**Kick-off: mecanum drawing robot kit**

Schools want a model that teaches programming and omnidirectional driving. We will offer a mecanum wheel robot vehicle kit that draws with a felt pen. Pupils from age 10 build it by hand, without tools, and take it apart again.

**Volume and cost:** 10,000 kits a year. Works cost is to stay under 130 euros a kit.

**Given interfaces**
- Our block system: 15 mm grid; round grooves 4.1 mm wide, centred 2.2 mm under the face, behind a 3 mm slot.
- Our 2.5 mm miniature plugs.
- Hexagonal felt pen, 7.5 mm across flats, 155.5 mm long, 7 g.
- Rechargeable supply, 8.4 V nominal, to suit our chargers.

**Targets**
- Footprint within 260 x 210 mm; mass up to 1.3 kg.
- Apart from wheels and pen, nothing lower than 10 mm above the table, for paper edges and loose cables.
- At least 0.1 m/s forwards and sideways at nominal voltage.
- Travel measured in steps of 2 mm or finer.
- Pen within 3 mm of the turning centre, lifted at least 7 mm.
- 30 minutes of drawing on one charge.
- A hand pressing with 30 N on the middle does no damage. A finger pressing with 5 N anywhere on the screen does not tip it.
- The controller has a touch screen and also serves other models: four motors, four counters, eight sensors, three hobby servos.
- One button stops all motion, even if the program hangs.
- Dry classrooms, 10 to 35 °C. EN 71-1 and EN IEC 62115 apply.

**Shop and suppliers:** we are a construction-toy maker with toolmaking, plastics processing and assembly. Regular suppliers cover sheet metal, castings, turned and milled parts, printed prototypes, wire, springs, rubber, extrusions, electronics, motors and batteries.

---

### What the brief loads

At the 1.3 kg limit the robot weighs 12.8 N. On an uneven table two diagonal wheels may carry everything, so with the 30 N hand each takes (30 + 12.8) / 2 = 21.4 N. In normal driving a wheel carries 3.2 N. With a friction of 0.8 and a 30 mm wheel radius, the table can resist only 0.8 x 3.2 x 30 = 77 mNm before the wheel slips.

### Motors as the chassis

The obvious layout puts each wheel on its motor's shaft, with the motors back to back. Two 60 mm motors, two 33.4 mm wheels and 14 mm for each encoder plug make 215 mm, over the 210 mm limit. 

So the four motors lie side by side, their shafts pointing alternately right and left. Each outer pair leaves a 15 mm gap for the axle bearings, and the inner pair leaves 25 mm for the pen. The housings are 60 x 30 x 30 mm and carry system grooves and a rib, so they are the frame. A 1 mm steel plate under them, 175 x 60 mm, would add 82 g and do the same job twice.

The wheelbase is 100 mm and the track 150 mm. The robot measures 235 x 183.4 mm.

### Two to one, and no more

The bought 22 mm planetary motor gives 90 mNm, and 98 rpm at 8.4 V. A six-pole magnet on its rotor gives three pulses a turn, or 63.9 per output turn through the 21.3:1 gearbox. Straight onto a 60 mm wheel, that is 188.5 / 63.9 = 2.9 mm a pulse, too coarse. A 10-tooth pinion and a 20-tooth gear of module 1.5 halve it to 1.5 mm. A 30-tooth gear would hang 6 mm above the table; the 20-tooth one leaves 13.5 mm.

The wheel turns at 49 rpm, so the robot runs at 0.154 m/s. After losses each wheel has 0.17 Nm against the 77 mNm that the table can take. At the controller's limit of 1 A it has 0.33 Nm. The motor then gives 90 x 1 / 0.51 = 176 mNm. That puts 0.176 / 0.0075 = 23.5 N on a pinion tooth and about 13 MPa at its root (23.5 / (6 x 1.5 x 0.2)), against about 40 MPa yield for damp PA6; fatigue needs a trial.

### An axle that a hand can lean on

The wheel's middle stands 39.8 mm outside its bearing, and the load can wander another 9.8 mm along a roller. A 4 mm stainless axle sees 21.4 x 49.6 / 6.28 = 169 MPa, against about 205 MPa yield for soft 304. A 3 mm axle would see 400 MPa. The axle runs in a PA6 sleeve 28 mm long, so the motor's gearbox carries no wheel load.

Flats or cross holes in the axle would need machining. The cost aim favours plain wire, cut and chamfered. A slit collet grips it, closed by a winged nut, so pupils need no tool. One collet shape serves gears and wheels.

### Eight rollers that make one circle

Each roller has a ball at both ends, held between two rims. The tread must stop 4 mm short of the ball centres. At the usual 45 degrees it would cover 16.3 degrees to each side of its middle, of the 22.5 available; at 36.6 degrees the roller is longer and covers 17.3. The price is sideways speed: 0.154 x tan 36.6° = 0.114 m/s, still above 0.1.

A wheel is two identical halves, one turned over. Two tools therefore make all eight halves, which serves the cost aim. The spindles are PC, with TPE treads moulded on.

### A pen that hangs by its own weight

A servo that pushed the pen down would have to know the paper's height. Here the pen rides on a carriage on two 4 mm rods. Gravity lowers it and a servo lever lifts it. The carriage can sink 1 mm below drawing height, so it follows small ripples.

The 32 mm lever rises from 40 to 65 degrees and lifts 8.5 mm. Lifting 0.3 N at 25 mm takes 7.5 mNm of the servo's rated 50.

The lever pushes about 28 mm from the rods, while the carriage's eyes span only 15 mm. They would jam at a friction of 15 / (2 x 28) = 0.27, too close to dry acetal on steel. An acetal collar between the inner motors guides the pen about 40 mm lower down and takes the tilt.

### Screen at one end, battery at the other

Thirty-six sockets, three servo headers and a 2.4 inch screen fill a 90 mm square controller. It stands 30 mm above the rear motors and overhangs the bumper by 30 mm. The battery could lie underneath if the controller's posts were taller and wider apart. But moving 215 g back by 154 mm shifts the centre of gravity 28 mm, and a 3.8 N finger on the screen's far edge would then tip the robot. With the battery at the front the weight acts near the middle: 11.5 N x 50 mm / 65 mm = 8.8 N.

Seven NiMH AA cells give 8.4 V and 1.8 Ah. At 3 A that is 36 minutes; 0.8 Ah AAA cells would last 16. The pack lies in a cradle at 30 degrees, lifts out, and leaves room below for the front motors' leads.

### Current, leads and stopping

A resettable fuse in the pack holds 4.2 A, and a 6.3 A fuse follows in the controller. Each motor has a red and a green power wire and a three-wire encoder lead. Four clips on the controller's sides gather most of the leads. A press on the button latches the bridges and the servo off without the processor.

### Moulds for the blocks, wire for the rods

At 10,000 kits even the single pieces repay a mould, and every groove needs the same section. All plastic pieces that we make are injection moulded, with slides for the grooves. PA6 serves the long blocks, girders, axle bearings, pinions, collets and nuts. Acetal serves the gears and pen guides. ABS serves housings, gear covers, plates and connectors. The collets' and nuts' M8 x 1 threads are cut afterwards. Motors, servo, display, cells, headers and screws are bought.

### Building and repair

The works closes the motors, controller and pack, fits the servo to its holder and lever, and presses gears and wheels onto their collets. Pupils then:
1. Slide motors, bearings and bumpers together.
2. Add servo, tower, carriage and pen collar.
3. Mount the controller, cradle and pack.
4. Plug in the leads, put on the gears and their covers, tighten the wheels and push in the pen.

Motor caps snap off and four screws open the controller. The pack is welded and is replaced whole.

### Check against the brief

- **Volume:** not shown. Cavities and machine hours have to be worked out for 320,000 rollers and 160,000 cut threads a year.
- **Cost:** not costed; parts, tools and labour must be summed against the 130 euros. Cut wire, one motor type, one collet and paired wheel halves serve it.
- **Block system, plugs, pen and 8.4 V:** met, with 4.1 mm grooves on a 15 mm grid, 2.5 mm sockets, a fork for the 7.5 mm pen and 7 x 1.2 V. The pack has still to be tried on our chargers.
- **Footprint:** met, 235 x 183.4 mm.
- **Mass:** met by estimate, 1,170 g; to be weighed.
- **Clearance:** met, 11.5 mm under the gear covers.
- **Speed:** met, 0.154 m/s forwards and 0.114 sideways at 8.4 V. It falls as the pack drains.
- **Travel steps:** met, 1.5 mm.
- **Pen position:** met, 2 mm off centre plus a few tenths of play. Turning on the spot draws a small ring.
- **Pen lift:** met, 8.5 mm.
- **Running time:** to be tested. The full 1.8 Ah lasts 36 minutes at 3 A; an aged pack gives less.
- **30 N hand:** to be tested. The axle holds a straight push, but a sideways shove at the same time could bend it, so its wire must be cold-drawn, not soft. A hand on the raised pen puts 30 x 13.6 = 408 mNm on the servo, whose peak is 150; its lever needs a clutch that slips below that and lets the pen sink, still to be drawn. The bearings' ribs and the grooves need a trial.
- **5 N finger:** met, 8.8 N at the screen's far edge. Pushing a plug into the rearmost sockets can tip the robot at about 7.8 N, so pupils must hold its front down.
- **Controller connections:** met, with 8 sockets for motors, 8 for counters, 16 for sensors, and three servo headers. Three servos stalled together draw 2.1 A, more than a 2 A supply could give. So the servos' fuse is rated 2.5 A and the 5 V supply 4 A. With 0.5 A for the USB socket, that leaves 1.4 A for the processor and the 3.3 V regulator.
- **Stop button:** to be tested. Its latch needs no processor.
- **Building by hand:** to be tested. Gripping over their whole length, the longest ribs would need about 70 N, much for a ten-year-old. They grip only in a 7.5 mm band for each 15 mm and are thinner between, which halves the push to about 35 N. A trial with pupils has to show whether that is easy enough, also for taking apart, and whether the joints, which also hold less, still hold.
- **Classroom climate and both standards:** to be tested. Bare gears would be open to fingers, so each pair runs in a cover, and one more mould makes all four. The cover slides under its motor on two ribs, reaches 2 mm below the gear and leaves no gap wider than 4 mm. The wheel outside keeps it from coming off, but a tug of about 35 N can still draw it out as far as the wheel and bare the gears. Pupils build with as much force, so it needs a catch, still to be drawn; the tests have to show whether that is firm enough. Nothing is sealed.

One more weak spot is the axle grip. An estimated 660 N on the jaws, with a friction of 0.25 at 2 mm radius, holds 0.33 Nm. That equals the drive's peak, with no reserve. A slimmer cone or a lower current limit must give some, even after the PA6 creeps.

design.py (build123d, millimetres) builds the pieces and their assembly, and ends with product, the parts list, where each made piece names the folder of its shop programs. Its other words: bodies: what moves as one, the first standing still; joins: how the copies of a body hold; joints: a tree, each at 0 in the pose drawn; stops: copies that meet at the end of a range; couples: gears, screws, belts and cables; followers: pushed along until they touch; rolls: how it runs on the floor; cables: drawn only; order: each copy with the way it comes from, and how far; show: about six seconds of the product at work; along: threaded on before the wire is fixed; yearly: how many are made in a year; spec: the ratings, loads, sizes and flows of such a product; drives: what moves each axis; tools: tool points with their payload; unit: two parts of one bought reducer or screw. Part 1 of 3:

FILE: design.py
"""Mecanum drawing robot: four geared encoder motors, a controller, a battery and a pen lift, slid together from a 15 mm block system."""

import math
from functools import cache

from build123d import *


# Block system: every groove, stud and rib has these sizes
GRID, HALF, LONG, THIN = 15, 7.5, 30, 5
EDGE = 0.2  # broken edges
DRAFT, FINE_DRAFT = 1, 0.6
GROOVE_D, GROOVE_AT, GROOVE_SLOT = 4.1, 2.2, 3  # round undercut, its centre under the face, its mouth
ROUND, FLAT = 4.5, 3  # depth of a full groove and of one flattened for thin pieces
STUD_D, STUD_NECK, STUD_H = GROOVE_D + 0.08, 2.8, 2.9  # friction fit
LONG_RIB_D, LONG_RIB_FREE_D = GROOVE_D + 0.04, GROOVE_D - 0.04  # lighter fit for long ribs, and the free part between their bands, so that a hand still moves them
STUD_ROOT, RIB_NICK = 0.3, 0.7
GROOVE_END = GROOVE_D / 2 + 0.1  # a blind groove stops this far past its stud's centre
BLOCK_CORE_D, BLOCK_CORE_DEEP = 2.9, 27
GIRDER_WALL, GIRDER_END, GIRDER_FOOT = 1.8, 2, 4.2
KEYHOLE_L, KEYHOLE_W, KEYHOLE_D = 8, 2.8, 4.2
ANGLE_H = GRID * math.sin(math.radians(60))
ANGLE_CORE_D, ANGLE_CORE_AT = 2.4, (-1.6, 3.4)
GUARD_REACH, GUARD_WALL, GUARD_BEND, GUARD_GROOVE_AT = 30.3, 2.2, 4.6, -1
GUARD_FACE = ((HALF, 0), (7.3, 3), (4.4, 9), (1.6, GUARD_REACH))
CLIP_BACK, CLIP_CHEEK, CLIP_RIB_AT = 2.6, 3, -1.5

# Chassis: four motors side by side, with an axle bearing between each outer pair
WHEEL_R, WHEELBASE, TRACK = 30, 100, 150
MOTOR_W, MOTOR_L = 30, 60
AXLE_OFFSET, AXLE_DROP = 22.5, 1.5  # from the motor's shaft
MOTOR_Z = WHEEL_R + AXLE_DROP
DECK = MOTOR_Z + MOTOR_W / 2
INNER_X, OUTER_X = WHEELBASE / 2 - AXLE_OFFSET, WHEELBASE / 2 + AXLE_OFFSET
SIDE_Y = MOTOR_L / 2 - HALF  # middle of the outermost row of blocks
BUMPER_X = OUTER_X + MOTOR_W / 2 + HALF
CRADLE_Y, CRADLE_SLOPE = MOTOR_L / 2 + HALF, 30

# Axles, hubs and gears
ROD_D, ROD_CHAMFER, RUNNING_D = 4, 0.4, 4.2
AXLE_L, AXLE_OUT = 90, 61
SLEEVE_D, SLEEVE_L = 8, 23
RING_D, RING_L, RING_SLIT, GRIP_D, END_PLAY = 7, 5, 1.2, 3.91, 0.3
HUB_L, HUB_SEAT_D, HUB_FLANGE = 5, 8.4, 2  # gear and wheel are pressed onto this seat of their collet
TAKE_UP = 1.2  # the tightened nut stands this far clear of the hub, so that all its force shuts the jaws
HUB_THREAD, HUB_PITCH, HUB_RELIEF, HUB_THREAD_END = 8, 1, 1, 7  # M8 x 1, from the nut's face
HUB_BORE, HUB_CONE_AT = HUB_THREAD - HUB_PITCH, HUB_THREAD_END + 1.5 * HUB_PITCH  # the cone starts past the tap's run-out
HUB_CONE_D, HUB_TAPER, HUB_NOSE_D, HUB_TIP_D = 6.75, 0.125, 6.7, 5.9
COLLET_D, COLLET_BORE, COLLET_SLIT, COLLET_SLIT_L = 20, 4.1, 1.2, 7.5
JAW_L, SQUEEZE = 3.5, 0.04  # the jaws are drawn this far into the axle and into the nut's cone
NUT_AT = HUB_L + TAKE_UP
COLLET_THREAD_END = HUB_L + HUB_THREAD_END
LUG_W, LUG_R, LUG_H = 2, 5.6, 4.2
NUT_D, NUT_BOSS_D, NUT_H, NUT_MOUTH = 25, 11.6, 12.3, 6.6
NUT_SPIGOT = 1.8  # under the flange
WING_W, WING_H, WING_ROUND = 2.8, 6, 1.8
MODULE, GEAR_TEETH, PINION_TEETH, PRESSURE, BACKLASH = 1.5, 20, 10, 20, 0.25
GEAR_W, GEAR_WEB, GEAR_RIM_D, GEAR_AT = 6, 3, 21.2, 12.5  # outer face, from the motor's front
GEAR_HUB_D, PINION_HUB_D, PINION_GAP, SHAFT_FLAT = 15, 8, 1, 1.5
PINION_LAND, PINION_PLAY = 2, 0.04  # only the outer end of the pinion's bore is tight; the rest slides on the shaft
SLEEVE_OUT = GEAR_AT - HUB_L - HUB_FLANGE - END_PLAY  # the sleeve reaches out to the gear's collet
COVER_PLAY, COVER_WALL, COVER_FOOT_W, COVER_FOOT_T, COVER_FOOT_L = 0.7, 1.3, 21, 2, 24  # the foot lies under the motor

# Mecanum wheel
ROLLERS, BALL_D, BALL_R, BALL_Z, BALL_PLAY = 8, 6.4, 25.2, 13, 0.3
ROLLER_STEP = 360 / ROLLERS
ROLLER_AT = BALL_R * math.cos(math.radians(ROLLER_STEP / 2))
ROLLER_LEAN = math.degrees(math.atan(BALL_R * math.sin(math.radians(ROLLER_STEP / 2)) / BALL_Z))
BALL_AT = BALL_Z / math.cos(math.radians(ROLLER_LEAN))
TREAD_R, TREAD_END_R, TREAD_L, TREAD_LIP = WHEEL_R - ROLLER_AT, 5.6, 24.4, 0.7
SPINDLE_D, SPINDLE_NECK_D, SPINDLE_ROOT_D, COLLAR_D, COLLAR_T = 5, 3, 4.2, 8.4, 1.6  # inside the tread
RIM_R, RIM_Z, RIM_T = 28, 16.7, 2.5
DISH_R, DISH_ROUND, DISH_FLOOR, DISH_WALL = 13, 4.5, HUB_L / 2, 2
CUP_R, CUP_H, CUP_CLEAR = 5, 2.9, 3.3
NOTCH = ((17.5, 0.6), (22.8, 0.6), (25.2, 1.7), (27, 2.7), (29, 4.9))  # radius, half width
PEG_AT, PEG_D, PEG_L = 9.5, 2.6, 2.4

# Encoder motor; z runs along the shaft from the front face
MOTOR_WALL, MOTOR_FRONT, MOTOR_GROOVE_L = 1.6, 2, MOTOR_L / 2 + HALF + GROOVE_END
MOTOR_BOSS_W, MOTOR_BOSS_H = 7.6, 4.9  # behind each groove
CAN_D, CAN_L, GEARBOX_L, PILOT_D, MOTOR_SCREW_AT = 22, 40, 16, 8, 8.5
GEARBOX_RATIO, ROTOR_SHAFT_D, TAG_AT, TAG_L = 21.3, 2, 8, 3
MAGNET_D, MAGNET_T, MAGNET_AT = 10, 3, 46
CLOCK_PEG_D, CLOCK_PEG_L, TAPPED_L = 1.5, 1.5, 4.2  # two pegs in the gearbox's spare holes line up its two tapped ones
CAP_T, CAP_LEDGE, CAP_PLAY, CAP_PRY_X = 1.6, 0.45, 0.1, -11.6
SNAP_AT, SNAP_W, SNAP_T, SNAP_Z, SNAP_WINDOW, SNAP_BARB, SNAP_PLAY = 4, 5.4, 1.4, 3.8, 1.6, 0.35, 0.25  # stiff hooks: the housing's wall bows over them
MOTOR_SOCKET = (9.9, 10.3)
ENCODER_X, SHROUD_H, SHROUD_WALL = 11, 4.5, 1.1
ENCODER_BOARD, MOTOR_PAD = (-10, 13, 13), (-5, 10.5)  # x from, x to, half width; where the motor's wires end

# Plugs and sockets: 2.5 mm miniature plug, 2.54 mm headers
BOARD_T = 1.6
PIN_D, PIN_L, PIN_SLIT, SOCKET_BORE = 2.58, 7, 1.1, 2.5
PIN_NECK_D, PIN_TIP_D, PIN_NECK, PIN_BAND = 2.4, 2.2, 0.6, (3.6, 4.6)  # only this band presses, in a socket or in another plug's cross hole
BARREL_D, BARREL_AT, BARREL_END = 4.2, 2.4, 6.8
CRIMP_OUT, CRIMP_END, CRIMP_D, CRIMP_L, CUP_D, CUP_L = 2, 11.2, 1, 2.8, 1.45, 1.4  # for 0.5 mm2, or 0.25 mm2 folded double, and for the insulation
PLUG_W, PLUG_H, PLUG_CROSS, PLUG_CROSS_D, PLUG_WIRE_D = 6, 12, 4.6, 2.8, 2.3
PLUG_MARKS = ((-0.9, 2.8, 0.9, 1.2), (-0.9, 8.2, 0.9, 1.4), (-2.1, 5.6, 0.5, 3.6), (1.2, 0.9, 0.9, 0.6))  # recesses in both sides: x, z, width, height
SOCKET_D, SOCKET_L, SOCKET_DEEP, TAIL_D, TAIL_L, SOCKET_BOSS_D, SOCKET_SEAT = 3.6, 8.1, 6, 2, 2.4, 5.8, 2.8
MOUTH_D, MOUTH_L = 3, 1.8  # every socket lies behind this hole in its housing
PORT_DEPTH = MOUTH_L + SOCKET_L
PRESS, SOCKET_SEAT_D = 0.08, SOCKET_D - 0.05  # metal and pegs in plastic
PITCH, HEADER_PIN, HEADER_BASE, HEADER_UP, HEADER_DOWN, LEAD_PLUG_L = 2.54, 0.64, 1, 6, 2.6, 14
WIRE_D, PACK_WIRE_D = 1.1, 1.4  # thin-wall wire: 0.25 mm2 bears 4 A, and the pack's 0.5 mm2 bears 9 A

# Controller; z from its underside
CASE_W, CASE_H, CASE_SEAM, CASE_WALL, CASE_CORNER = 90, 17.5, 10, 1.6, 1.5
CASE_X = -87.5
CASE_RIB_W, CASE_RIB_H = 7, 4.4  # behind each groove
UNDER_GROOVES, FRONT_GROOVES, SIDE_GROOVES = (-22.5, -7.5, 7.5, 22.5), (-37.5, -22.5, 22.5, 37.5), (-37.5, -7.5, 7.5, 22.5, 37.5)
CLIP_AT = (-7.5, 37.5)
BOARD_TOP = CASE_H - PORT_DEPTH
MAIN_BOARD, DISPLAY_PLUG = (-42.8, 40, 40), (14, 0)  # x from, x to, half width; the flat cable's socket
CASE_SCREWS = ((-26, -30), (-26, 30), (34, -15), (34, 15))
CASE_SCREW_D, CASE_SCREW_L, CASE_SCREW_SEAT, CASE_BOSS_D, CASE_POST_D = 2.2, 9.5, 4.3, 7.4, 4.8
PORT_PITCH, PORT_FIRST, PORT_COUNT, PORT_ROWS, SUPPLY_X, OUTLET_Y = 7.5, -17.25, 8, (28.75, 36.25), -36.3, 21.25
PORT_X = [PORT_FIRST + k * PORT_PITCH for k in range(PORT_COUNT)]
SERVO_PORTS = [(-38.6 + k * PITCH, -34.6) for k in range(3)]
SCREEN_X, SCREEN_L, SCREEN_W = -3, 49, 37
DISPLAY_X, DISPLAY_L, DISPLAY_W, DISPLAY_T = 0.9, 60, 42.7, 2.2
DISPLAY_POSTS, DISPLAY_POST_D = ((-26.4, -19.5), (-26.4, 9.9), (-3.5, 19.5), (29, 8.2), (29, -19.5)), 3.2  # they pass through the board and bear each touch
POST_HOLE_D, DISPLAY_UNDER = DISPLAY_POST_D + 0.4, CASE_H - CASE_WALL - DISPLAY_T
BUTTON_X, BUTTON_D, SWITCH_W, SWITCH_H = 34, 5.6, 6, 4
EXTENSION_X, EXTENSION_W, EXTENSION_H = -26, 9.6, 5.6
REAR_PORTS = ((-18, 15.4, 7.6), (0, 12, 2.2), (16, 8.6, 4.4))  # USB host, memory card, USB client: y, width, height
VENTS, VENT_PITCH, VENT_W, VENT_H = 7, 3.6, 1.8, 1.8

# Battery; z from its underside, x down the slope
PACK_L, PACK_W, PACK_H, PACK_ROUND, PACK_SINK, PACK_RIB_L = 61, 60, 30, 2, 6, 28
PACK_WALL, PACK_TOP, PACK_FLOOR, PACK_LIP, PACK_LIP_H, PACK_VENT_D = 1.2, 1.3, 1.3, 1.2, 1.8, 2
RIDGE_W, RIDGE_H = 0.7, 0.4  # energy director
PACK_SOCKET = (5, 26.2)
CELLS, CELL_D, CELL_L, CELL_Y, CELL_BUTTON = 7, 14.5, 50.5, -2.9, (5, 1.2)  # the largest AA of IEC HR6, with its sleeve
STRAP_L, STRAP_W, STRAP_T, FUSE_T = 19, 5, 0.2, 0.9
TAB_L, TAB_W, TAB_REACH, TAB_LEAN = 13, 4, 11, 65  # the end tabs lean outward, 2.6 clear of the next cell

# Pen lift
TOWER_X = -INNER_X - HALF
ROD_X, ROD_SPAN, ROD_L, LIFT = -17.5, 17.5, 60, 10
PEN_FLOAT = 1  # the pen, pushed home, stands on the paper with the carriage this far over its stop; the wheels ripple by 0.26
EYE_D, EYE_T, EYE_OUT = 7, 3.5, 10
PEN_Y, PEN_AF, PEN_L, PEN_NOSE, PEN_END_D, PEN_END_L = 2, 7.5, 155.5, 18, 5.6, 6
FORK_BACK, JAW_T, JAW_REACH, JAW_TIP, JAW_MOUTH = 2.5, 2.5, 18.5, 5, PEN_AF - 0.8
PEN_CORNERS, PEN_GRIP = 8.3, 0.15  # across the pen's rounded corners; the lower fork's seat is this much smaller, toward the jaws' free ends
GUIDE_D, GUIDE_CHAMFER, SEAT_LEAD, SEAT_TAPER = PEN_CORNERS + 0.1, 0.4, 1.5, 8  # the upper fork's seat, and the lead-ins of both
PEN_NOSE_D, PEN_OUT, PEN_SEAT = 6.4, SIDE_Y - HALF - PEN_Y, DECK + PEN_FLOAT + GRID - PEN_NOSE  # the pen's axis and its shoulder, from the holder's stud
LEG_W, LEG_DEEP, LEG_PLAY, FOOT_D = 3, 6, 0.6, 10.4  # depth stop for the pen
COLLAR_BORE, COLLAR_BOSS_D, COLLAR_WEB, COLLAR_RAIL = 8.5, 11.6, 2, 4.6  # 0.2 over the pen's rounded corners
COLLAR_PLAY = 0.15  # to the cross plates at each end

# Micro servo; z along its output from the underside of the ears
SERVO_L, SERVO_W, SERVO_EARS, SERVO_EAR_T, SERVO_HOLES = 22.8, 12.2, 32.3, 2.5, 27.8
SERVO_UP, SERVO_DOWN, SERVO_OFFSET, SERVO_COLLAR_D, SERVO_COLLAR_H, SERVO_LEAD = 6.8, 15.9, 5.3, 11.6, 4, 11.9
SPLINE_D, SPLINE_TEETH, SPLINE_H, SPLINE_HOLE = 4.8, 21, 3, 5
SPLINE_TOP = SERVO_UP + SERVO_COLLAR_H + SPLINE_H
HOLDER_H, HOLDER_Y, HOLDER_W, HOLDER_SEAT, HOLDER_PLAY = 16, -1.5, 27, -2.7, 0.2
HOLDER_LUG, LEAD_SLOT = (7.2, 6, 14), 5
LEVER_L, LEVER_T, LEVER_HUB_D, LEVER_TIP_D, LEVER_FLOOR = 32, 3, 8, 5, 1.8
LEVER_ANGLE = math.degrees(math.asin((LONG + PEN_FLOAT - LEVER_TIP_D / 2 - HOLDER_H / 2) / LEVER_L))

X, Y, Z = Vector(1, 0, 0), Vector(0, 1, 0), Vector(0, 0, 1)
UP, DOWN = (Align.CENTER, Align.CENTER, Align.MIN), (Align.CENTER, Align.CENTER, Align.MAX)
BOTH = (-1, 1)


def on(origin, normal, along):
    """A place on a face: z is its normal, y the way that a groove or rib runs."""
    return Plane(origin, x_dir=along.cross(normal), z_dir=normal).location


def polar(radius, degrees):
    return radius * math.cos(math.radians(degrees)), radius * math.sin(math.radians(degrees))


# Features of the block system


@cache
def groove(length, depth=FLAT):
    """The room of a groove along y, under the face z = 0."""
    with BuildPart() as room:
        with BuildSketch(Plane.XZ):
            with Locations((0, -GROOVE_AT)):
                Circle(GROOVE_D / 2)
            Rectangle(GROOVE_SLOT, GROOVE_AT, align=(Align.CENTER, Align.MAX))
            Rectangle(GRID, 2 * depth, mode=Mode.INTERSECT)
        extrude(amount=length / 2, both=True)
    return room.part


@cache
def rib(length, nicked=True, diameter=STUD_D):
    """A rib along y on the face z = 0, which slides into a groove."""
    with BuildPart() as bead:
        with BuildSketch(Plane.XZ):
            with Locations((0, GROOVE_AT)):
                Circle(diameter / 2)
            with Locations((0, -STUD_ROOT)):
                Rectangle(STUD_NECK, GROOVE_AT, align=(Align.CENTER, Align.MIN))
            Rectangle(GRID, 2 * STUD_H, mode=Mode.INTERSECT)
            if nicked:
                Polygon((-RIB_NICK, STUD_H), (0, STUD_H - RIB_NICK), (RIB_NICK, STUD_H), align=None, mode=Mode.SUBTRACT)
        extrude(amount=length / 2, both=True)
    return bead.part


@cache
def long_rib(length, nicked=True):
    """A rib that grips only in one band for each grid step and is thinner between."""
    with BuildPart() as bead:
        add(rib(length, nicked, LONG_RIB_FREE_D))
        with GridLocations(0, GRID, 1, round(length / GRID)):
            add(rib(HALF, nicked, LONG_RIB_D))
    return bead.part


@cache
def stud():
    """A stud has the rib's section both ways, so it enters a groove from any side."""
    with BuildPart() as head:
        add(rib(HALF, False))
        add(rib(HALF, False), rotation=(0, 0, 90), mode=Mode.INTERSECT)
    return head.part


@cache
def keyhole():
    with BuildPart() as window:
        with BuildSketch():
            Rectangle(KEYHOLE_W, KEYHOLE_L)
            Circle(KEYHOLE_D / 2)
        extrude(amount=-GIRDER_WALL - 0.4)
    return window.part


def keyhole_places(length):
    return [on(n * HALF + Z * z, n, Z) for n in (X, Y) for z in (HALF, HALF + GRID) if z < length]


# Blocks


def make_block_30():
    with BuildPart() as block:
        Box(GRID, GRID, LONG, align=UP)
        chamfer(block.edges(), EDGE)
        with Locations(*[on(n * HALF + Z * GRID, n, Z) for n in (X, Y, -X, -Y)]):
            add(groove(LONG, ROUND), mode=Mode.SUBTRACT)
        with Locations(on((0, 0, 0), -Z, X)):
            add(groove(GRID), mode=Mode.SUBTRACT)
        with BuildSketch():
            Circle(BLOCK_CORE_D / 2)
        extrude(amount=BLOCK_CORE_DEEP, taper=FINE_DRAFT, mode=Mode.SUBTRACT)
        with Locations((0, 0, LONG)):
            add(stud())
    return block.part


def girder(length, twin):
    """Angle girder with walls at +x and +y, a stud on top, and below a second stud or a groove that opens toward -y."""
    foot = GIRDER_END if twin else GIRDER_FOOT
    with BuildPart() as beam:
        Box(GRID, GRID, length, align=UP)
        chamfer(beam.edges(), EDGE)
        with BuildSketch(Plane.YZ.offset(-HALF)):
            with Locations((HALF - GIRDER_WALL, foot)):
                Rectangle(GRID, length - foot - GIRDER_END, align=(Align.MAX, Align.MIN))
        extrude(amount=GRID - GIRDER_WALL, taper=DRAFT, mode=Mode.SUBTRACT)
        with Locations(*keyhole_places(length)):
            add(keyhole(), mode=Mode.SUBTRACT)
        with Locations((0, 0, length)):
            add(stud())
        if twin:
            with Locations(on((0, 0, 0), -Z, Y)):
                add(stud())
        else:
            with Locations(on((0, GROOVE_END - HALF, 0), -Z, Y)):
                add(groove(GRID), mode=Mode.SUBTRACT)
    return beam.part


def make_girder_15():
    return girder(GRID, False)


def make_twin_girder():
    return girder(GRID, True)


def make_girder_30():
    return girder(LONG, False)


def make_axle_bearing():
    """A girder as high as the motors, with a sleeve for the axle; z is the axle, y is up."""
    with BuildPart() as bearing:
        with Locations((0, AXLE_DROP, 0)):
            Box(GRID, MOTOR_W, GRID, align=DOWN)
        chamfer(bearing.edges(), EDGE)
        with BuildSketch(Plane.XY.offset(-GRID)):
            with Locations((0, AXLE_DROP)):
                Rectangle(GRID - 2 * GIRDER_END, MOTOR_W - 2 * GIRDER_WALL)
        extrude(amount=GRID - GIRDER_WALL, taper=DRAFT, mode=Mode.SUBTRACT)
        with BuildSketch(Plane.XY.offset(-GIRDER_WALL)):
            Circle(SLEEVE_D / 2)
        extrude(amount=GIRDER_WALL - SLEEVE_L, taper=FINE_DRAFT)
        with BuildSketch(Plane.XY.offset(-GIRDER_WALL)):
            Rectangle(GRID - GIRDER_END, GIRDER_WALL)
        extrude(amount=GIRDER_WALL - GRID + 1, taper=DRAFT)  # web from the sleeve to both walls
        with BuildSketch():
            Circle(SLEEVE_D / 2)
        extrude(amount=SLEEVE_OUT, taper=FINE_DRAFT)
        with Locations((0, 0, SLEEVE_OUT)):
            CounterSinkHole(RUNNING_D / 2, RUNNING_D / 2 + ROD_CHAMFER)
        with Locations(on((0, AXLE_DROP + HALF, 0), Z, X), on((0, AXLE_DROP + GRID, -HALF), Y, X)):
            add(keyhole(), mode=Mode.SUBTRACT)
        with Locations(*[on((s * HALF, AXLE_DROP + t * HALF, -HALF), X * s, Z) for s in BOTH for t in BOTH]):
            add(long_rib(GRID - 2 * GIRDER_END, False))  # ribs, since they carry the wheel's side thrust
    return bearing.part


def make_half_block():
    with BuildPart() as block:
        Box(GRID, GRID, HALF)
        chamfer(block.edges(), EDGE)
        with Locations(*[on(X * s * HALF, X * s, Y) for s in BOTH]):
            add(groove(GRID, ROUND), mode=Mode.SUBTRACT)
        with Locations(*[on(Z * s * HALF / 2, Z * s, Y) for s in BOTH]):
            add(groove(GRID), mode=Mode.SUBTRACT)
    return block.part


def angle_face(side):
    """The middle of the angle block's front (1) or rear (-1) slope."""
    out, up = polar(1, CRADLE_SLOPE)
    return on((side * HALF / 2, 0, ANGLE_H / 2), Vector(side * out, 0, up), Y)


def make_angle_block():
    with BuildPart() as block:
        with BuildSketch(Plane.XZ):
            Polygon((-HALF, 0), (HALF, 0), (0, ANGLE_H), align=None)
        extrude(amount=HALF, both=True)
        fillet(block.edges().filter_by(Axis.Y), 0.3)
        with Locations(angle_face(1)):
            add(groove(GRID, ROUND), mode=Mode.SUBTRACT)
        with Locations(angle_face(-1), on((0, 0, 0), -Z, Y)):
            add(stud())
        with BuildSketch(Plane.XZ.offset(-HALF)):
            with Locations(ANGLE_CORE_AT):
                Circle(ANGLE_CORE_D / 2)
        extrude(amount=GRID - GIRDER_END, taper=FINE_DRAFT, mode=Mode.SUBTRACT)
    return block.part


def make_cross_plate():
    """Two cross grooves above, one below."""
    with BuildPart() as plate:
        Box(LONG, GRID, THIN, align=UP)
        chamfer(plate.edges(), EDGE)
        with Locations((-HALF, 0, THIN), (HALF, 0, THIN), on((0, 0, 0), -Z, Y)):
            add(groove(GRID), mode=Mode.SUBTRACT)
    return plate.part


def make_top_plate():
    with BuildPart() as plate:
        Box(LONG, GRID, THIN, align=UP)
        chamfer(plate.edges(), EDGE)
        with Locations(on((0, 0, THIN), Z, X)):
            add(groove(LONG), mode=Mode.SUBTRACT)
        with Locations(on((-HALF, 0, 0), -Z, Y)):
            add(stud())
    return plate.part


def connector(length, bead=rib):
    with BuildPart() as strip:
        with Locations(on((0, 0, 0), Z, Y), on((0, 0, 0), -Z, Y)):
            add(bead(length))
    return strip.part


def make_connector_15():
    return connector(GRID)


def make_connector_30():
    return connector(LONG, long_rib)


def make_connector_45():
    return connector(LONG + GRID, long_rib)


def make_spring_cam():
    """A stud on a short rib: it joins two grooves that cross."""
    with BuildPart() as cam:
        with Locations(on((0, 0, 0), -Z, Y)):
            add(rib(HALF))
        split(bisect_by=Plane.XY, keep=Keep.BOTTOM)
        add(stud())
    return cam.part


def make_corner_guard():
    """x points away from the robot's middle, y out from the bumper's end."""
    foot, toe, knee, corner = GUARD_FACE
    inner = [(knee[0] - GUARD_WALL, knee[1]), (corner[0] - GUARD_WALL + 0.3, GUARD_REACH - GUARD_WALL)]
    with BuildPart() as guard:
        with BuildSketch() as outline:
            Polygon((-HALF, 0), *GUARD_FACE, (-HALF, GUARD_REACH - 0.2), (-HALF, GUARD_REACH - GUARD_WALL + 0.2), *inner[::-1], (inner[0][0] - 1, HALF), (-HALF, HALF), align=None)
            for point, radius in ((corner, GUARD_BEND), (inner[1], GUARD_BEND - GUARD_WALL), (knee, GRID), (toe, GUARD_BEND)):
                fillet(outline.vertices().sort_by_distance((*point, 0))[0], radius)
            with Locations((4.4, 2.9)):
                Trapezoid(2.8, 2.8, 90, 65, mode=Mode.SUBTRACT)  # core hole
        extrude(amount=HALF, both=True)
        with Locations(on((0, 0, 0), -Y, Z), on((GUARD_GROOVE_AT, HALF, 0), Y, Z)):
            add(groove(GRID), mode=Mode.SUBTRACT)
        with Locations(on((-HALF, HALF / 2, 0), -X, Z)):
            add(groove(GRID), mode=Mode.SUBTRACT)
    return guard.part


def make_cable_clip():
    """A fork with notched cheeks; a connector in the front notches shuts it."""
    with BuildPart() as clip:
        Box(GRID, GRID, GRID, align=UP)
        chamfer(clip.edges(), EDGE)
        with BuildSketch(Plane.XY.offset(GRID)):
            Rectangle(LONG, GRID - 2 * CLIP_CHEEK)
        extrude(amount=CLIP_BACK - GRID, taper=DRAFT, mode=Mode.SUBTRACT)
        with Locations(*[on((s * HALF, 0, HALF - 1), X * s, Y) for s in BOTH]):
            add(groove(GRID, ROUND), mode=Mode.SUBTRACT)
        with Locations((0, 0, GRID)):
            add(groove(GRID), mode=Mode.SUBTRACT)
        with Locations(on((0, CLIP_RIB_AT, 0), -Z, Y)):
            add(rib(HALF, False))
    return clip.part


# Axles, hubs and gears


def rod(length):
    with BuildPart() as bar:
        Cylinder(ROD_D / 2, length, align=UP)
        chamfer(bar.edges().filter_by(GeomType.CIRCLE), ROD_CHAMFER)
    return bar.part


def make_axle():
    return rod(AXLE_L)


def make_guide_rod():
    return rod(ROD_L)


def make_clip_ring():
    with BuildPart() as ring:
        Cylinder(RING_D / 2, RING_L, align=UP)
        Cylinder(GRIP_D / 2, RING_L, align=UP, mode=Mode.SUBTRACT)
        chamfer(ring.edges().filter_by(GeomType.CIRCLE), 0.3)
        Box(RING_D, RING_SLIT, RING_L, align=(Align.MIN, Align.CENTER, Align.MIN), mode=Mode.SUBTRACT)
    return ring.part


def hub_cone(diameter):
    """How far from the nut's face the cone of nut and collet has this diameter."""
    return HUB_CONE_AT + (HUB_CONE_D - diameter) / 2 / HUB_TAPER


def make_collet():
    """Flange below z = 0, seat and lugs for a gear or wheel, thread, and four jaws. It slides on the smooth axle until the nut's cone wedges the jaws shut."""
    nose, tip, grip = COLLET_THREAD_END, NUT_AT + hub_cone(HUB_TIP_D), (ROD_D - SQUEEZE) / 2
    outside = [(COLLET_D / 2, -HUB_FLANGE), (COLLET_D / 2, 0), (HUB_SEAT_D / 2, 0), (HUB_SEAT_D / 2, HUB_L - 0.6), (HUB_THREAD / 2, HUB_L - 0.2), (HUB_THREAD / 2, nose - 0.7), (HUB_NOSE_D / 2, nose),
               (HUB_NOSE_D / 2, NUT_AT + hub_cone(HUB_NOSE_D - SQUEEZE)), ((HUB_TIP_D + SQUEEZE) / 2, tip)]
    inside = [(grip, tip), (grip, tip - JAW_L), (COLLET_BORE / 2, tip - JAW_L - 1), (COLLET_BORE / 2, ROD_CHAMFER - HUB_FLANGE), (COLLET_BORE / 2 + ROD_CHAMFER, -HUB_FLANGE)]
    with BuildPart() as hub:
        with BuildSketch(Plane.XZ):
            Polygon(*outside, *inside, align=None)
        revolve(axis=Axis.Z)
        with PolarLocations(LUG_R, 2):
            Box(LUG_R - HUB_THREAD / 2 + 0.5, LUG_W, LUG_H, align=(Align.MAX, Align.CENTER, Align.MIN))
        for turn in (0, 90):
            with BuildSketch(Plane.XY.offset(tip)):
                Rectangle(GRID, COLLET_SLIT, rotation=turn)
            extrude(amount=-COLLET_SLIT_L, taper=FINE_DRAFT, mode=Mode.SUBTRACT)
    return hub.part


def make_hub_nut():
    """Tightened by its wings to 0.6 N m, it presses the jaws on with 660 N, which carry the drive's peak of 0.33 N m."""
    with BuildPart() as nut:
        with BuildSketch(Plane.XY.offset(NUT_SPIGOT)):
            Circle(NUT_BOSS_D / 2)
        extrude(amount=-NUT_SPIGOT, taper=DRAFT)
        with Locations((0, 0, NUT_SPIGOT)):
            Cylinder(NUT_D / 2, HUB_FLANGE, align=UP)
        with BuildSketch(Plane.XY.offset(NUT_SPIGOT + HUB_FLANGE)):
            Rectangle(WING_W, NUT_D - 0.4)
        extrude(amount=WING_H, taper=DRAFT)
        fillet(nut.edges().filter_by(Axis.X).group_by(Axis.Z)[-1], WING_ROUND)
        with BuildSketch(Plane.XY.offset(NUT_SPIGOT + HUB_FLANGE)):
            Circle(NUT_BOSS_D / 2)
        extrude(amount=NUT_H - NUT_SPIGOT - HUB_FLANGE, taper=DRAFT)
        fillet(nut.edges().group_by(Axis.Z)[-1], 0.4)
        with BuildSketch(Plane.XZ):
            Polygon((0, 0), (HUB_THREAD / 2 + 0.6, 0), (HUB_THREAD / 2, HUB_RELIEF), (HUB_THREAD / 2, HUB_THREAD_END), (HUB_BORE / 2, HUB_THREAD_END), (HUB_BORE / 2, HUB_CONE_AT),
                    (HUB_CONE_D / 2, HUB_CONE_AT), (HUB_TIP_D / 2, hub_cone(HUB_TIP_D)), (NUT_MOUTH / 2, NUT_H), (0, NUT_H), align=None)
        revolve(axis=Axis.Z, mode=Mode.SUBTRACT)
    return nut.part


def hub_hole():
    """The keyed hole by which a gear or wheel sits on its collet."""
    with BuildSketch() as hole:
        Circle((HUB_SEAT_D - PRESS) / 2)
        Rectangle(2 * LUG_R + 0.3, LUG_W + 0.2)
    return hole.sketch


def teeth(count):
    """Involute spur teeth, the first on +x; below the base circle the pinion's flank is undercut a little for the mate's tip."""
    pitch = MODULE * count / 2
    base, tip, root = pitch * math.cos(math.radians(PRESSURE)), pitch + MODULE, pitch - 1.25 * MODULE
    involute = lambda r: math.degrees(math.tan(math.acos(min(base / r, 1))) - math.acos(min(base / r, 1)))
    half = lambda r: 90 / count - math.degrees(BACKLASH / 4 / pitch) + involute(pitch) - involute(r)
    radii = [base + (tip - base) * f for f in (0, 0.2, 0.55, 1)]
    with BuildSketch() as wheel:
        with BuildLine():
            for k in range(count):
                at, step = 360 * k / count, 360 / count
                foot = half(base) * (0.95 if count < 17 else 1.05)
                rise, fall = ([polar(r, at + s * half(r)) for r in radii] for s in BOTH)
                Line(polar(root, at - foot), rise[0])
                Spline(*rise)
                Line(rise[-1], fall[-1])
                Spline(*fall[::-1])
                Line(fall[0], polar(root, at + foot))
                ThreePointArc(polar(root, at + foot), polar(root - 0.1, at + step / 2), polar(root, at + step - foot))
        make_face()
    return wheel.sketch


def make_gear():
    with BuildPart() as gear:
        extrude(teeth(GEAR_TEETH), amount=GEAR_W, dir=-Z)
        with BuildSketch(Plane.XY.offset(-GEAR_W)):
            Circle(GEAR_RIM_D / 2)
        extrude(amount=GEAR_W - GEAR_WEB, taper=2 * DRAFT, mode=Mode.SUBTRACT)
        with BuildSketch(Plane.XY.offset(-GEAR_WEB)):
            Circle(GEAR_HUB_D / 2)
        extrude(amount=GEAR_WEB - HUB_L, taper=DRAFT)
        extrude(hub_hole(), amount=GEAR_W, dir=-Z, mode=Mode.SUBTRACT)
    return gear.part


def shaft_section(less=0):
    """The motor's 4 mm shaft with its flat."""
    with BuildSketch() as section:
        Circle((ROD_D - less) / 2)
        with Locations((SHAFT_FLAT - less / 2, 0)):
            Rectangle(ROD_D, ROD_D, align=(Align.MIN, Align.CENTER), mode=Mode.SUBTRACT)
    return section.sketch


def make_pinion():
    """The flat carries the torque, and a short land keeps it on. It is conditioned in damp air before it is pressed on, since the gearbox alone backs the shaft."""
    with BuildPart() as pinion:
        extrude(teeth(PINION_TEETH), amount=GEAR_W, dir=-Z)
        with BuildSketch(Plane.XY.offset(-GEAR_W)):
            Circle(PINION_HUB_D / 2)
        extrude(amount=GEAR_W + PINION_GAP - GEAR_AT, taper=DRAFT)
        extrude(shaft_section(PRESS), amount=PINION_LAND, dir=-Z, mode=Mode.SUBTRACT)
        extrude(Pos(0, 0, -PINION_LAND) * shaft_section(-PINION_PLAY), amount=GEAR_AT, dir=-Z, mode=Mode.SUBTRACT)
        with Locations(on((0, 0, PINION_GAP - GEAR_AT), -Z, Y)):
            Cone(ROD_D / 2 + 0.4, ROD_D / 2 - 0.6, 1, rotation=(180, 0, 0), align=UP, mode=Mode.SUBTRACT)
    return pinion.part


def make_gear_cover():
    """Keeps fingers out of a gear pair. Drawn in its motor's frame, it slides over the tightened hub nut, and its foot's two ribs enter the grooves under the motor."""
    axle, deep, under = (-AXLE_OFFSET, AXLE_DROP, 0), GEAR_AT + COVER_PLAY, MOTOR_W / 2
    rooms = [(at, MODULE * (count / 2 + 1) + COVER_PLAY) for at, count in ((axle, GEAR_TEETH), ((0, 0, 0), PINION_TEETH))]
    lean, corner = deep * math.tan(math.radians(FINE_DRAFT)), (Align.MAX, Align.MAX, Align.MIN)
    with BuildPart() as cover:
        for at, radius in rooms:
            with Locations(at):
                Cylinder(radius + COVER_WALL, deep + COVER_WALL, align=UP)
        with Locations((COVER_FOOT_W / 2, under + COVER_FOOT_T, 0)):
            Box(AXLE_OFFSET + COVER_FOOT_W / 2, under + COVER_FOOT_T, deep + COVER_WALL, align=corner)
        for at, radius in rooms:
            with Locations(at):
                Cone(radius + lean, radius, deep, align=UP, mode=Mode.SUBTRACT)
        with Locations((COVER_FOOT_W / 2 - COVER_WALL, under, 0)):
            Box(AXLE_OFFSET + COVER_FOOT_W / 2 - COVER_WALL, under, deep, align=corner, mode=Mode.SUBTRACT)
        with Locations(axle):
            Cylinder(NUT_D / 2 + COVER_PLAY, deep + COVER_WALL, align=UP, mode=Mode.SUBTRACT)  # way for the hub nut
        with Locations((0, under, COVER_WALL)):
            Box(COVER_FOOT_W, COVER_FOOT_T, COVER_FOOT_L + COVER_WALL, align=(Align.CENTER, Align.MIN, Align.MAX))
        with Locations(*[on((s * HALF, under, -COVER_FOOT_L / 2), -Y, Z) for s in BOTH]):
            add(long_rib(COVER_FOOT_L))
    return cover.part


# Mecanum wheels


def roller_place(k, hand):
    """The roller whose outer ball lies k steps round the wheel."""
    return Rot(0, 0, (k + hand / 2) * ROLLER_STEP) * Pos(ROLLER_AT, 0, 0) * Rot(hand * ROLLER_LEAN, 0, 0)


@cache
def ball_socket():
    """Open toward the wheel's middle, so that the two halves shut the rollers in."""
    radius = (BALL_D + BALL_PLAY) / 2
    with BuildPart() as room:
        with BuildSketch(Plane.XZ):
            with BuildLine():
                Polyline((0, radius), (0, -CUP_H), (radius, -CUP_H), (radius, 0))
                RadiusArc((radius, 0), (0, radius), -radius)
            make_face()
        revolve(axis=Axis.Z)
    return room.part


def wheel_half(hand):
    """Dish, rim and eight ball cups above z = 0; the same piece turned over is the other half."""
    under, lean = RIM_Z - RIM_T, 0.3
    with BuildPart() as half:
        with BuildSketch(Plane.XZ) as section:
            Polygon((0, 0), (DISH_R + DISH_WALL, 0), (DISH_R + DISH_WALL + lean, under),
                    (RIM_R, under), (RIM_R, RIM_Z), (DISH_R + lean, RIM_Z), (DISH_R, DISH_FLOOR), (0, DISH_FLOOR), align=None)
            for point, radius in (((DISH_R + lean, RIM_Z), DISH_ROUND), ((DISH_R + DISH_WALL + lean, under), DISH_ROUND - DISH_WALL), ((RIM_R, RIM_Z), 0.6)):
                fillet(section.vertices().sort_by_distance((*point, 0))[0], radius)
        revolve(axis=Axis.Z)
        with BuildSketch(Plane.XY.offset(under)):
            with PolarLocations(BALL_R, ROLLERS):
                Circle(CUP_R)
            Circle(RIM_R, mode=Mode.INTERSECT)
        extrude(amount=-CUP_H)
        with Locations(*[roller_place(k, hand) for k in range(ROLLERS)]):
            with Locations((0, 0, BALL_AT - CUP_CLEAR)):
                Cylinder(TREAD_END_R + 0.5, CUP_R, align=DOWN, mode=Mode.SUBTRACT)  # room for the roller's end
        with Locations((0, 0, BALL_Z)):
            with PolarLocations(BALL_R, ROLLERS):
                add(ball_socket(), mode=Mode.SUBTRACT)
        with BuildSketch(Plane.XY.offset(RIM_Z)):
            with PolarLocations(0, ROLLERS):
                Polygon(*[(r, -w) for r, w in NOTCH], *NOTCH[::-1], align=None)
        extrude(amount=-RIM_T - CUP_H, mode=Mode.SUBTRACT)
        with PolarLocations(PEG_AT, 2, start_angle=45):
            Cylinder(PEG_D / 2, PEG_L, align=DOWN)
        chamfer(half.edges().group_by(Axis.Z)[0], 0.3)
        with PolarLocations(PEG_AT, 2, start_angle=-45):
            Cylinder((PEG_D - PRESS) / 2, DISH_FLOOR, align=UP, mode=Mode.SUBTRACT)
        extrude(hub_hole(), amount=DISH_FLOOR, mode=Mode.SUBTRACT)
    return half.part


def make_left_wheel_half():
    return wheel_half(-1)


def make_right_wheel_half():
    return wheel_half(1)


def make_roller_spindle():
    end = TREAD_L / 2 - TREAD_LIP
    with BuildPart() as spindle:
        Cylinder(SPINDLE_NECK_D / 2, 2 * BALL_AT)
        with Locations((0, 0, -BALL_AT), (0, 0, BALL_AT)):
            Sphere(BALL_D / 2)
        with Locations(*[on(Z * s * end, Z * s, Y) for s in BOTH]):
            Cone(SPINDLE_ROOT_D / 2, SPINDLE_NECK_D / 2, BALL_AT - CUP_CLEAR - end, align=UP)
        Cylinder(SPINDLE_D / 2, 2 * end)
        with Locations(*[(0, 0, s * (end - COLLAR_T / 2)) for s in BOTH]):
            Cylinder(COLLAR_D / 2, COLLAR_T)
    return spindle.part


def make_roller_tread():
    """Barrelled so that the eight rollers roll as one circle."""
    end, collar = TREAD_L / 2, TREAD_L / 2 - TREAD_LIP - COLLAR_T
    inside = [(TREAD_END_R, end), (COLLAR_D / 2 + 0.3, end), (COLLAR_D / 2, end - TREAD_LIP), (COLLAR_D / 2, collar), (SPINDLE_D / 2, collar)]
    with BuildPart() as tread:
        with BuildSketch(Plane.XZ):
            with BuildLine():
                ThreePointArc((TREAD_END_R, -end), (TREAD_R, 0), (TREAD_END_R, end))
                Polyline(*inside, *[(r, -z) for r, z in inside[::-1]])
            make_face()
        revolve(axis=Axis.Z)
    return tread.part


# Encoder motor
MOTOR_ROOM = MOTOR_W / 2 - MOTOR_WALL
SIDE_BOSS_X = MOTOR_BOSS_H - MOTOR_W / 2
ENCODER_Z = PORT_DEPTH - MOTOR_L


def make_motor_housing():
    """Two through grooves at -x, a rib at +x, two blind grooves above and below."""
    half, depth = MOTOR_W / 2, MOTOR_L - MOTOR_FRONT
    with BuildPart() as housing:
        Box(MOTOR_W, MOTOR_W, MOTOR_L, align=DOWN)
        chamfer(housing.edges(), EDGE)
        with BuildSketch(Plane.XY.offset(-MOTOR_L)):
            Rectangle(2 * MOTOR_ROOM, 2 * MOTOR_ROOM)
        extrude(amount=depth, taper=FINE_DRAFT, mode=Mode.SUBTRACT)
        with BuildSketch(Plane.XY.offset(-MOTOR_FRONT)):
            with Locations(*[(SIDE_BOSS_X, s * (half + HALF - MOTOR_BOSS_W / 2 - EDGE) / 2) for s in BOTH]):
                Rectangle(MOTOR_BOSS_H - EDGE, half - HALF + MOTOR_BOSS_W / 2 - EDGE, align=(Align.MAX, Align.CENTER))
        extrude(amount=-depth, taper=FINE_DRAFT)
        with BuildSketch(Plane.XY.offset(-MOTOR_FRONT)):
            with GridLocations(GRID, MOTOR_W - MOTOR_BOSS_H - EDGE, 2, 2):
                Rectangle(MOTOR_BOSS_W, MOTOR_BOSS_H - EDGE)
        extrude(amount=-MOTOR_GROOVE_L, taper=FINE_DRAFT)
        with BuildSketch(Plane.XY.offset(-MOTOR_FRONT)):
            Circle(CAN_D / 2 + 0.15)
        extrude(amount=-depth, taper=-FINE_DRAFT, mode=Mode.SUBTRACT)
        with Locations(*[(0, s * MOTOR_SCREW_AT, -MOTOR_FRONT) for s in BOTH]):
            Cone(CLOCK_PEG_D / 2 - 0.2, CLOCK_PEG_D / 2, CLOCK_PEG_L, align=DOWN)
        extrude(Pos(0, 0, -MOTOR_L) * cap_outline(0), amount=CAP_T, mode=Mode.SUBTRACT)
        with Locations(*[on((-half, s * HALF, -MOTOR_L / 2), -X, Z) for s in BOTH]):
            add(groove(MOTOR_L), mode=Mode.SUBTRACT)
        with Locations(*[on((s * HALF, t * half, -MOTOR_GROOVE_L / 2), Y * t, Z) for s in BOTH for t in BOTH]):
            add(groove(MOTOR_GROOVE_L), mode=Mode.SUBTRACT)
        with Locations(on((half, 0, -MOTOR_L / 2), X, Z)):
            add(long_rib(MOTOR_L - 2 * EDGE))
        with Locations(*[(s * SNAP_AT, t * half, SNAP_Z - MOTOR_L) for s in BOTH for t in BOTH]):
            Box(SNAP_W + 0.6, 2 * MOTOR_WALL + 1, SNAP_WINDOW, align=UP, mode=Mode.SUBTRACT)
        Hole(PILOT_D / 2 + 0.1, MOTOR_FRONT)
        with Locations((-MOTOR_SCREW_AT, 0), (MOTOR_SCREW_AT, 0)):
            CounterSinkHole(1.1, 2.25, MOTOR_FRONT, 90)  # ISO 10642 M2
    return housing.part


@cache
def socket_seat():
    """The room of a socket that is pressed in from behind: mouth at z = 0, shoulder, seat and lead-in."""
    seat = MOUTH_L + SOCKET_SEAT
    with BuildPart() as room:
        with BuildSketch(Plane.XZ):
            Polygon((0, 0), (MOUTH_D / 2, 0), (MOUTH_D / 2, MOUTH_L), (SOCKET_SEAT_D / 2, MOUTH_L), (SOCKET_SEAT_D / 2, seat), (SOCKET_D / 2 + 0.06, PORT_DEPTH), (0, PORT_DEPTH), align=None)
        revolve(axis=Axis.Z)
    return room.part


def cap_outline(play):
    """The seat of the end cap: wider than the housing's room on three sides, with a tongue between the two groove walls."""
    ledge, back = MOTOR_ROOM + CAP_LEDGE - play, SIDE_BOSS_X - 0.7 + play
    with BuildSketch() as outline:
        with Locations((back, 0)):
            Rectangle(ledge - back, 2 * ledge, align=(Align.MIN, Align.CENTER))
        Rectangle(2 * ledge, GRID - MOTOR_BOSS_W + 1.4 - 2 * play)
    return outline.sketch


def make_motor_cap():
    """z = 0 is its outer face; the hooks and socket sleeves point into the housing."""
    wall = MOTOR_ROOM - CAP_PLAY
    with BuildPart() as cap:
        extrude(cap_outline(CAP_PLAY), amount=CAP_T)
        with BuildSketch(Plane.XY.offset(CAP_T)):
            with Locations(*[(MOTOR_SOCKET[0], s * MOTOR_SOCKET[1]) for s in BOTH]):
                Circle(SOCKET_BOSS_D / 2)
        extrude(amount=PORT_DEPTH - CAP_T, taper=FINE_DRAFT)
        with Locations(*[(MOTOR_SOCKET[0], s * MOTOR_SOCKET[1]) for s in BOTH]):
            add(socket_seat(), mode=Mode.SUBTRACT)
        catch, tip = SNAP_Z + SNAP_PLAY, SNAP_Z + SNAP_WINDOW + 0.3
        hook = [(wall - SNAP_T, CAP_T), (wall, CAP_T), (wall, catch), (MOTOR_ROOM + SNAP_BARB, catch), (MOTOR_ROOM + SNAP_BARB, catch + 0.3), (wall - 0.25, tip), (wall - SNAP_T + 0.05, tip)]
        with BuildSketch(Plane.YZ.offset(-SNAP_AT), Plane.YZ.offset(SNAP_AT)):
            Polygon(*hook, align=None)
            mirror(about=Plane.YZ)
        extrude(amount=SNAP_W / 2, both=True)
        window = (PITCH + 0.3, 3 * PITCH + 0.4)
        with BuildSketch():
            with Locations((ENCODER_X + window[0] / 2 + SHROUD_WALL, 0)):
                Rectangle(window[0] + 2 * SHROUD_WALL, window[1] + 2 * SHROUD_WALL, align=(Align.MAX, Align.CENTER))
        extrude(amount=-SHROUD_H, taper=DRAFT)
        with BuildSketch():
            with Locations((ENCODER_X + window[0] / 2, 0)):
                Rectangle(HALF, window[1], align=(Align.MAX, Align.CENTER))
        extrude(amount=-SHROUD_H, taper=-DRAFT, mode=Mode.SUBTRACT)
        with Locations((CAP_PRY_X, 0)):
            Box(1.2, 4, CAP_T / 2, align=UP, mode=Mode.SUBTRACT)  # pry slot in the tongue
        with Locations((ENCODER_X, 0)):
            Box(*window, CAP_T, align=UP, mode=Mode.SUBTRACT)
    return cap.part


def make_gear_motor():
    """Can and ring gear of a 22 mm planetary gear motor."""
    with BuildPart() as case:
        with Locations((0, 0, -MOTOR_FRONT)):
            Cylinder(CAN_D / 2, CAN_L, align=DOWN)
        chamfer(case.edges().filter_by(GeomType.CIRCLE), 0.5)
        Cylinder(PILOT_D / 2, MOTOR_FRONT, align=DOWN)
        with Locations((0, 0, -MOTOR_FRONT - 5)):
            Cylinder(CAN_D / 2 - 2.5, GEARBOX_L - 6, align=DOWN, mode=Mode.SUBTRACT)
        with Locations((0, 0, -MOTOR_FRONT - GEARBOX_L - 2)):
            Cylinder(CAN_D / 2 - 3.5, CAN_L - GEARBOX_L - 5, align=DOWN, mode=Mode.SUBTRACT)
        Hole(ROD_D / 2 + 0.03, GEARBOX_L / 2)
        Hole(ROTOR_SHAFT_D / 2 + 0.02, MOTOR_L)
        with Locations(*[(s * MOTOR_SCREW_AT, 0, -MOTOR_FRONT) for s in BOTH]):
            Cylinder(1, TAPPED_L, align=DOWN, mode=Mode.SUBTRACT)  # M2
        with Locations(*[(0, s * MOTOR_SCREW_AT, -MOTOR_FRONT) for s in BOTH]):
            Cylinder(CLOCK_PEG_D / 2 + 0.05, TAPPED_L, align=DOWN, mode=Mode.SUBTRACT)
        with Locations(*[(0, s * TAG_AT, -MOTOR_FRONT - CAN_L) for s in BOTH]):
            Box(2, 0.4, TAG_L, align=DOWN)  # solder tags
    return case.part

def make_motor_rotor():
    """Armature, commutator and shaft, which ends in the sun wheel."""
    sun = -MOTOR_FRONT - GEARBOX_L + 3.5
    with BuildPart() as rotor:
        with Locations((0, 0, sun)):
            Cylinder(ROTOR_SHAFT_D / 2, MAGNET_AT + sun, align=DOWN)
            Cylinder(2, 2.2, align=DOWN)
        with Locations((0, 0, sun - 6)):
            Cylinder(CAN_D / 2 - 3.8, 14, align=DOWN)
            Cylinder(2.5, 18.2, align=DOWN)
    return rotor.part


def make_motor_output():
    """Planet carrier and output shaft."""
    with BuildPart() as output:
        extrude(shaft_section(), amount=GEAR_AT)
        chamfer(output.edges().group_by(Axis.Z)[-1], 0.3)
        with Locations((0, 0, PINION_GAP)):
            Cylinder(ROD_D / 2, GEARBOX_L / 2 + 1, align=DOWN)
        with Locations((0, 0, -MOTOR_FRONT - 5.2)):
            Cylinder(CAN_D / 2 - 2.8, 7, align=DOWN)
    return output.part


def make_encoder_magnet():
    with BuildPart() as magnet:
        Cylinder(MAGNET_D / 2, MAGNET_T, align=UP)
        Hole(ROTOR_SHAFT_D / 2 - 0.01)
    return magnet.part


def board(size, corner):
    with BuildSketch() as outline:
        with Locations((size[0], 0)):
            RectangleRounded(size[1] - size[0], 2 * size[2], corner, align=(Align.MIN, Align.CENTER))
    return outline.sketch


def make_encoder_board():
    with BuildPart() as pcb:
        extrude(board(ENCODER_BOARD, 1), amount=BOARD_T)
        with Locations(*[(MOTOR_SOCKET[0], s * MOTOR_SOCKET[1]) for s in BOTH]):
            Hole(TAIL_D / 2 + 0.1)
        with Locations(*[(ENCODER_X, k * PITCH) for k in (-1, 0, 1)], *[(MOTOR_PAD[0], s * MOTOR_PAD[1]) for s in BOTH]):
            Hole(0.5)
    return pcb.part


# Plugs and sockets


def make_socket():
    """For the 2.5 mm miniature plug; z = 0 is its open end. It is knurled where it sits in plastic."""
    with BuildPart() as socket:
        Cylinder(SOCKET_D / 2, SOCKET_L, align=DOWN)
        chamfer(socket.edges().group_by(Axis.Z)[-1], 0.15)
        Cylinder(TAIL_D / 2, SOCKET_L + TAIL_L, align=DOWN)
        CounterSinkHole(SOCKET_BORE / 2, SOCKET_BORE / 2 + 0.15, SOCKET_DEEP, 90)
    return socket.part


def make_plug_pin():
    """Two legs that spring 0.04 each at 6 mm from their root, a knurled barrel with a cross hole for a second plug, and a thin crimp tail that stands free in the shell."""
    neck, band, barrel, tail, lead = PIN_NECK_D / 2, PIN_D / 2, BARREL_D / 2, CRIMP_OUT / 2, 0.3
    with BuildPart() as pin:
        with BuildSketch(Plane.XZ):
            Polygon((0, -PIN_L), (PIN_TIP_D / 2, -PIN_L), (band, -PIN_BAND[1]), (band, -PIN_BAND[0]), (neck, -PIN_BAND[0]), (neck, -PIN_NECK), (band, -PIN_NECK), (band, BARREL_AT), (barrel, BARREL_AT),
                    (barrel, BARREL_END - lead), (barrel - lead, BARREL_END), (tail, BARREL_END), (tail, CRIMP_END), (0, CRIMP_END), align=None)
        revolve(axis=Axis.Z)
        with Locations((0, 0, CRIMP_END)):
            CounterBoreHole(CRIMP_D / 2, CUP_D / 2, CUP_L, CUP_L + CRIMP_L)  # crimped on strands and insulation; drawn open
        with Locations((0, 0, PLUG_CROSS)):
            Cylinder(SOCKET_BORE / 2, PLUG_W, rotation=(0, 90, 0), mode=Mode.SUBTRACT)
        with Locations((0, 0, -PIN_L)):
            Box(PIN_SLIT, PLUG_W, PIN_L + BARREL_AT, align=UP, mode=Mode.SUBTRACT)
    return pin.part


def make_plug_shell():
    with BuildPart() as shell:
        Box(PLUG_W, PLUG_W, PLUG_H, align=UP)
        chamfer(shell.edges(), EDGE)
        Cylinder((BARREL_D - PRESS) / 2, BARREL_END, align=UP, mode=Mode.SUBTRACT)
        Hole(PLUG_WIRE_D / 2)
        with Locations((0, 0, PLUG_CROSS)):
            Cylinder(PLUG_CROSS_D / 2, PLUG_W, rotation=(0, 90, 0), mode=Mode.SUBTRACT)
        with Locations((0, 0, PLUG_CROSS + 2.6)):
            with GridLocations(PLUG_W, 3.2, 2, 2):
                Box(1, 1.1, 1.3, mode=Mode.SUBTRACT)  # small windows over the cross hole
        for x, z, width, height in PLUG_MARKS:
            with Locations(*[(x, s * PLUG_W / 2, z) for s in BOTH]):
                Box(width, 0.7, height, mode=Mode.SUBTRACT)
    return shell.part


def header(base):
    with BuildPart() as strip:
        Box(PITCH, 3 * PITCH, base, align=UP)
        with Locations(*[(0, k * PITCH, -HEADER_DOWN) for k in (-1, 0, 1)]):
            Box(HEADER_PIN, HEADER_PIN, HEADER_DOWN + base + HEADER_UP, align=UP)
    return strip.part


def make_servo_header():
    return header(HEADER_BASE)


def make_encoder_header():
    return header(PORT_DEPTH)


def make_lead_plug():
    """Three crimp contacts in a housing, at the end of an encoder or servo lead."""
    with BuildPart() as plug:
        Box(PITCH, 3 * PITCH, LEAD_PLUG_L, align=UP)
        with GridLocations(0, PITCH, 1, 3):
            Box(HEADER_PIN - 0.04, HEADER_PIN - 0.04, HEADER_UP + 0.5, align=UP, mode=Mode.SUBTRACT)
            with Locations((0, 0, LEAD_PLUG_L)):
                Box(1.7, 1.7, 3, align=DOWN, mode=Mode.SUBTRACT)
        with GridLocations(PITCH, PITCH, 2, 2):
            Box(0.4, 0.3, LEAD_PLUG_L, align=UP, mode=Mode.SUBTRACT)  # seams between the poles
    return plug.part


# Controller
SUPPLY_PORTS = [(SUPPLY_X, y) for y in PORT_ROWS]
OUTPUT_PORTS = [(x, y) for y in PORT_ROWS for x in PORT_X]  # four motors, then four counters
OUTLET_PORTS = [(PORT_X[-1], s * OUTLET_Y) for s in BOTH]
INPUT_PORTS = [(x, -y) for y in PORT_ROWS for x in PORT_X]
PORTS = SUPPLY_PORTS + OUTPUT_PORTS + OUTLET_PORTS + INPUT_PORTS
WALL_GROOVES = [(X, y) for y in FRONT_GROOVES] + [(Y * s, x) for s in BOTH for x in SIDE_GROOVES]


def wall_place(normal, at, z):
    return on(normal * CASE_W / 2 + (Y if normal.X else X) * at + Z * z, normal, Z)


@cache
def port_windows():
    """The windows for the extension headers and the rear sockets, which cross the seam."""
    with BuildPart() as windows:
        with Locations(*[(EXTENSION_X, s * CASE_W / 2, BOARD_TOP) for s in BOTH]):
            Box(EXTENSION_W, 2 * CASE_WALL + 0.8, EXTENSION_H, align=UP)
        for y, width, height in REAR_PORTS:
            with Locations((-CASE_W / 2, y, BOARD_TOP)):
                Box(2 * CASE_WALL + 0.8, width, max(height, CASE_SEAM - BOARD_TOP), align=UP)
    return windows.part


def make_controller_base():
    under = BOARD_TOP - BOARD_T
    with BuildPart() as base:
        with BuildSketch():
            RectangleRounded(CASE_W, CASE_W, CASE_CORNER)
        extrude(amount=CASE_SEAM)
        chamfer(base.edges().group_by(Axis.Z)[-1], EDGE)
        with BuildSketch(Plane.XY.offset(CASE_SEAM)):
            Rectangle(CASE_W - 2 * CASE_WALL, CASE_W - 2 * CASE_WALL)
        extrude(amount=CASE_WALL - CASE_SEAM, taper=DRAFT, mode=Mode.SUBTRACT)
        with BuildSketch():
            with Locations(*[(0, y) for y in UNDER_GROOVES]):
                Rectangle(CASE_W - 1, CASE_RIB_W)
        extrude(amount=CASE_RIB_H, taper=DRAFT)
        for normal, at in WALL_GROOVES:
            with BuildSketch():
                with Locations(wall_place(normal, at, 0).position - normal * (CASE_RIB_H / 2 + 0.3)):
                    Rectangle(CASE_RIB_W, CASE_RIB_H - 0.4, rotation=90 * normal.X)
            extrude(amount=CASE_SEAM, taper=DRAFT)
        with BuildSketch():
            with Locations(*[(CASE_W / 2 - 3, s * (CASE_W / 2 - 3)) for s in BOTH]):
                Rectangle(CASE_RIB_H, CASE_RIB_H)
        extrude(amount=CASE_SEAM, taper=DRAFT)
        with BuildSketch():
            with Locations(*CASE_SCREWS):
                Circle(CASE_BOSS_D / 2)
        extrude(amount=under, taper=DRAFT)
        with BuildSketch(Plane.XY.offset(CASE_WALL)):
            with Locations(*DISPLAY_POSTS):
                Circle(DISPLAY_POST_D / 2)
        extrude(amount=DISPLAY_UNDER - CASE_WALL, taper=FINE_DRAFT)
        with BuildSketch():
            with Locations(*CASE_SCREWS):
                Circle(CASE_POST_D / 2)
        extrude(amount=CASE_SCREW_SEAT, taper=DRAFT, mode=Mode.SUBTRACT)
        with Locations(*CASE_SCREWS):
            Hole(CASE_SCREW_D / 2 + 0.1)
        with Locations(*[on((0, y, 0), -Z, X) for y in UNDER_GROOVES]):
            add(groove(CASE_W), mode=Mode.SUBTRACT)
        with Locations(*[wall_place(normal, at, CASE_SEAM / 2) for normal, at in WALL_GROOVES]):
            add(groove(CASE_SEAM), mode=Mode.SUBTRACT)
        add(port_windows(), mode=Mode.SUBTRACT)
        with Locations((CASE_W / 2, 0, CASE_SEAM)):
            with GridLocations(0, VENT_PITCH, 1, VENTS):
                Box(2 * CASE_WALL + 0.8, VENT_W, VENT_H, align=DOWN, mode=Mode.SUBTRACT)
    return base.part
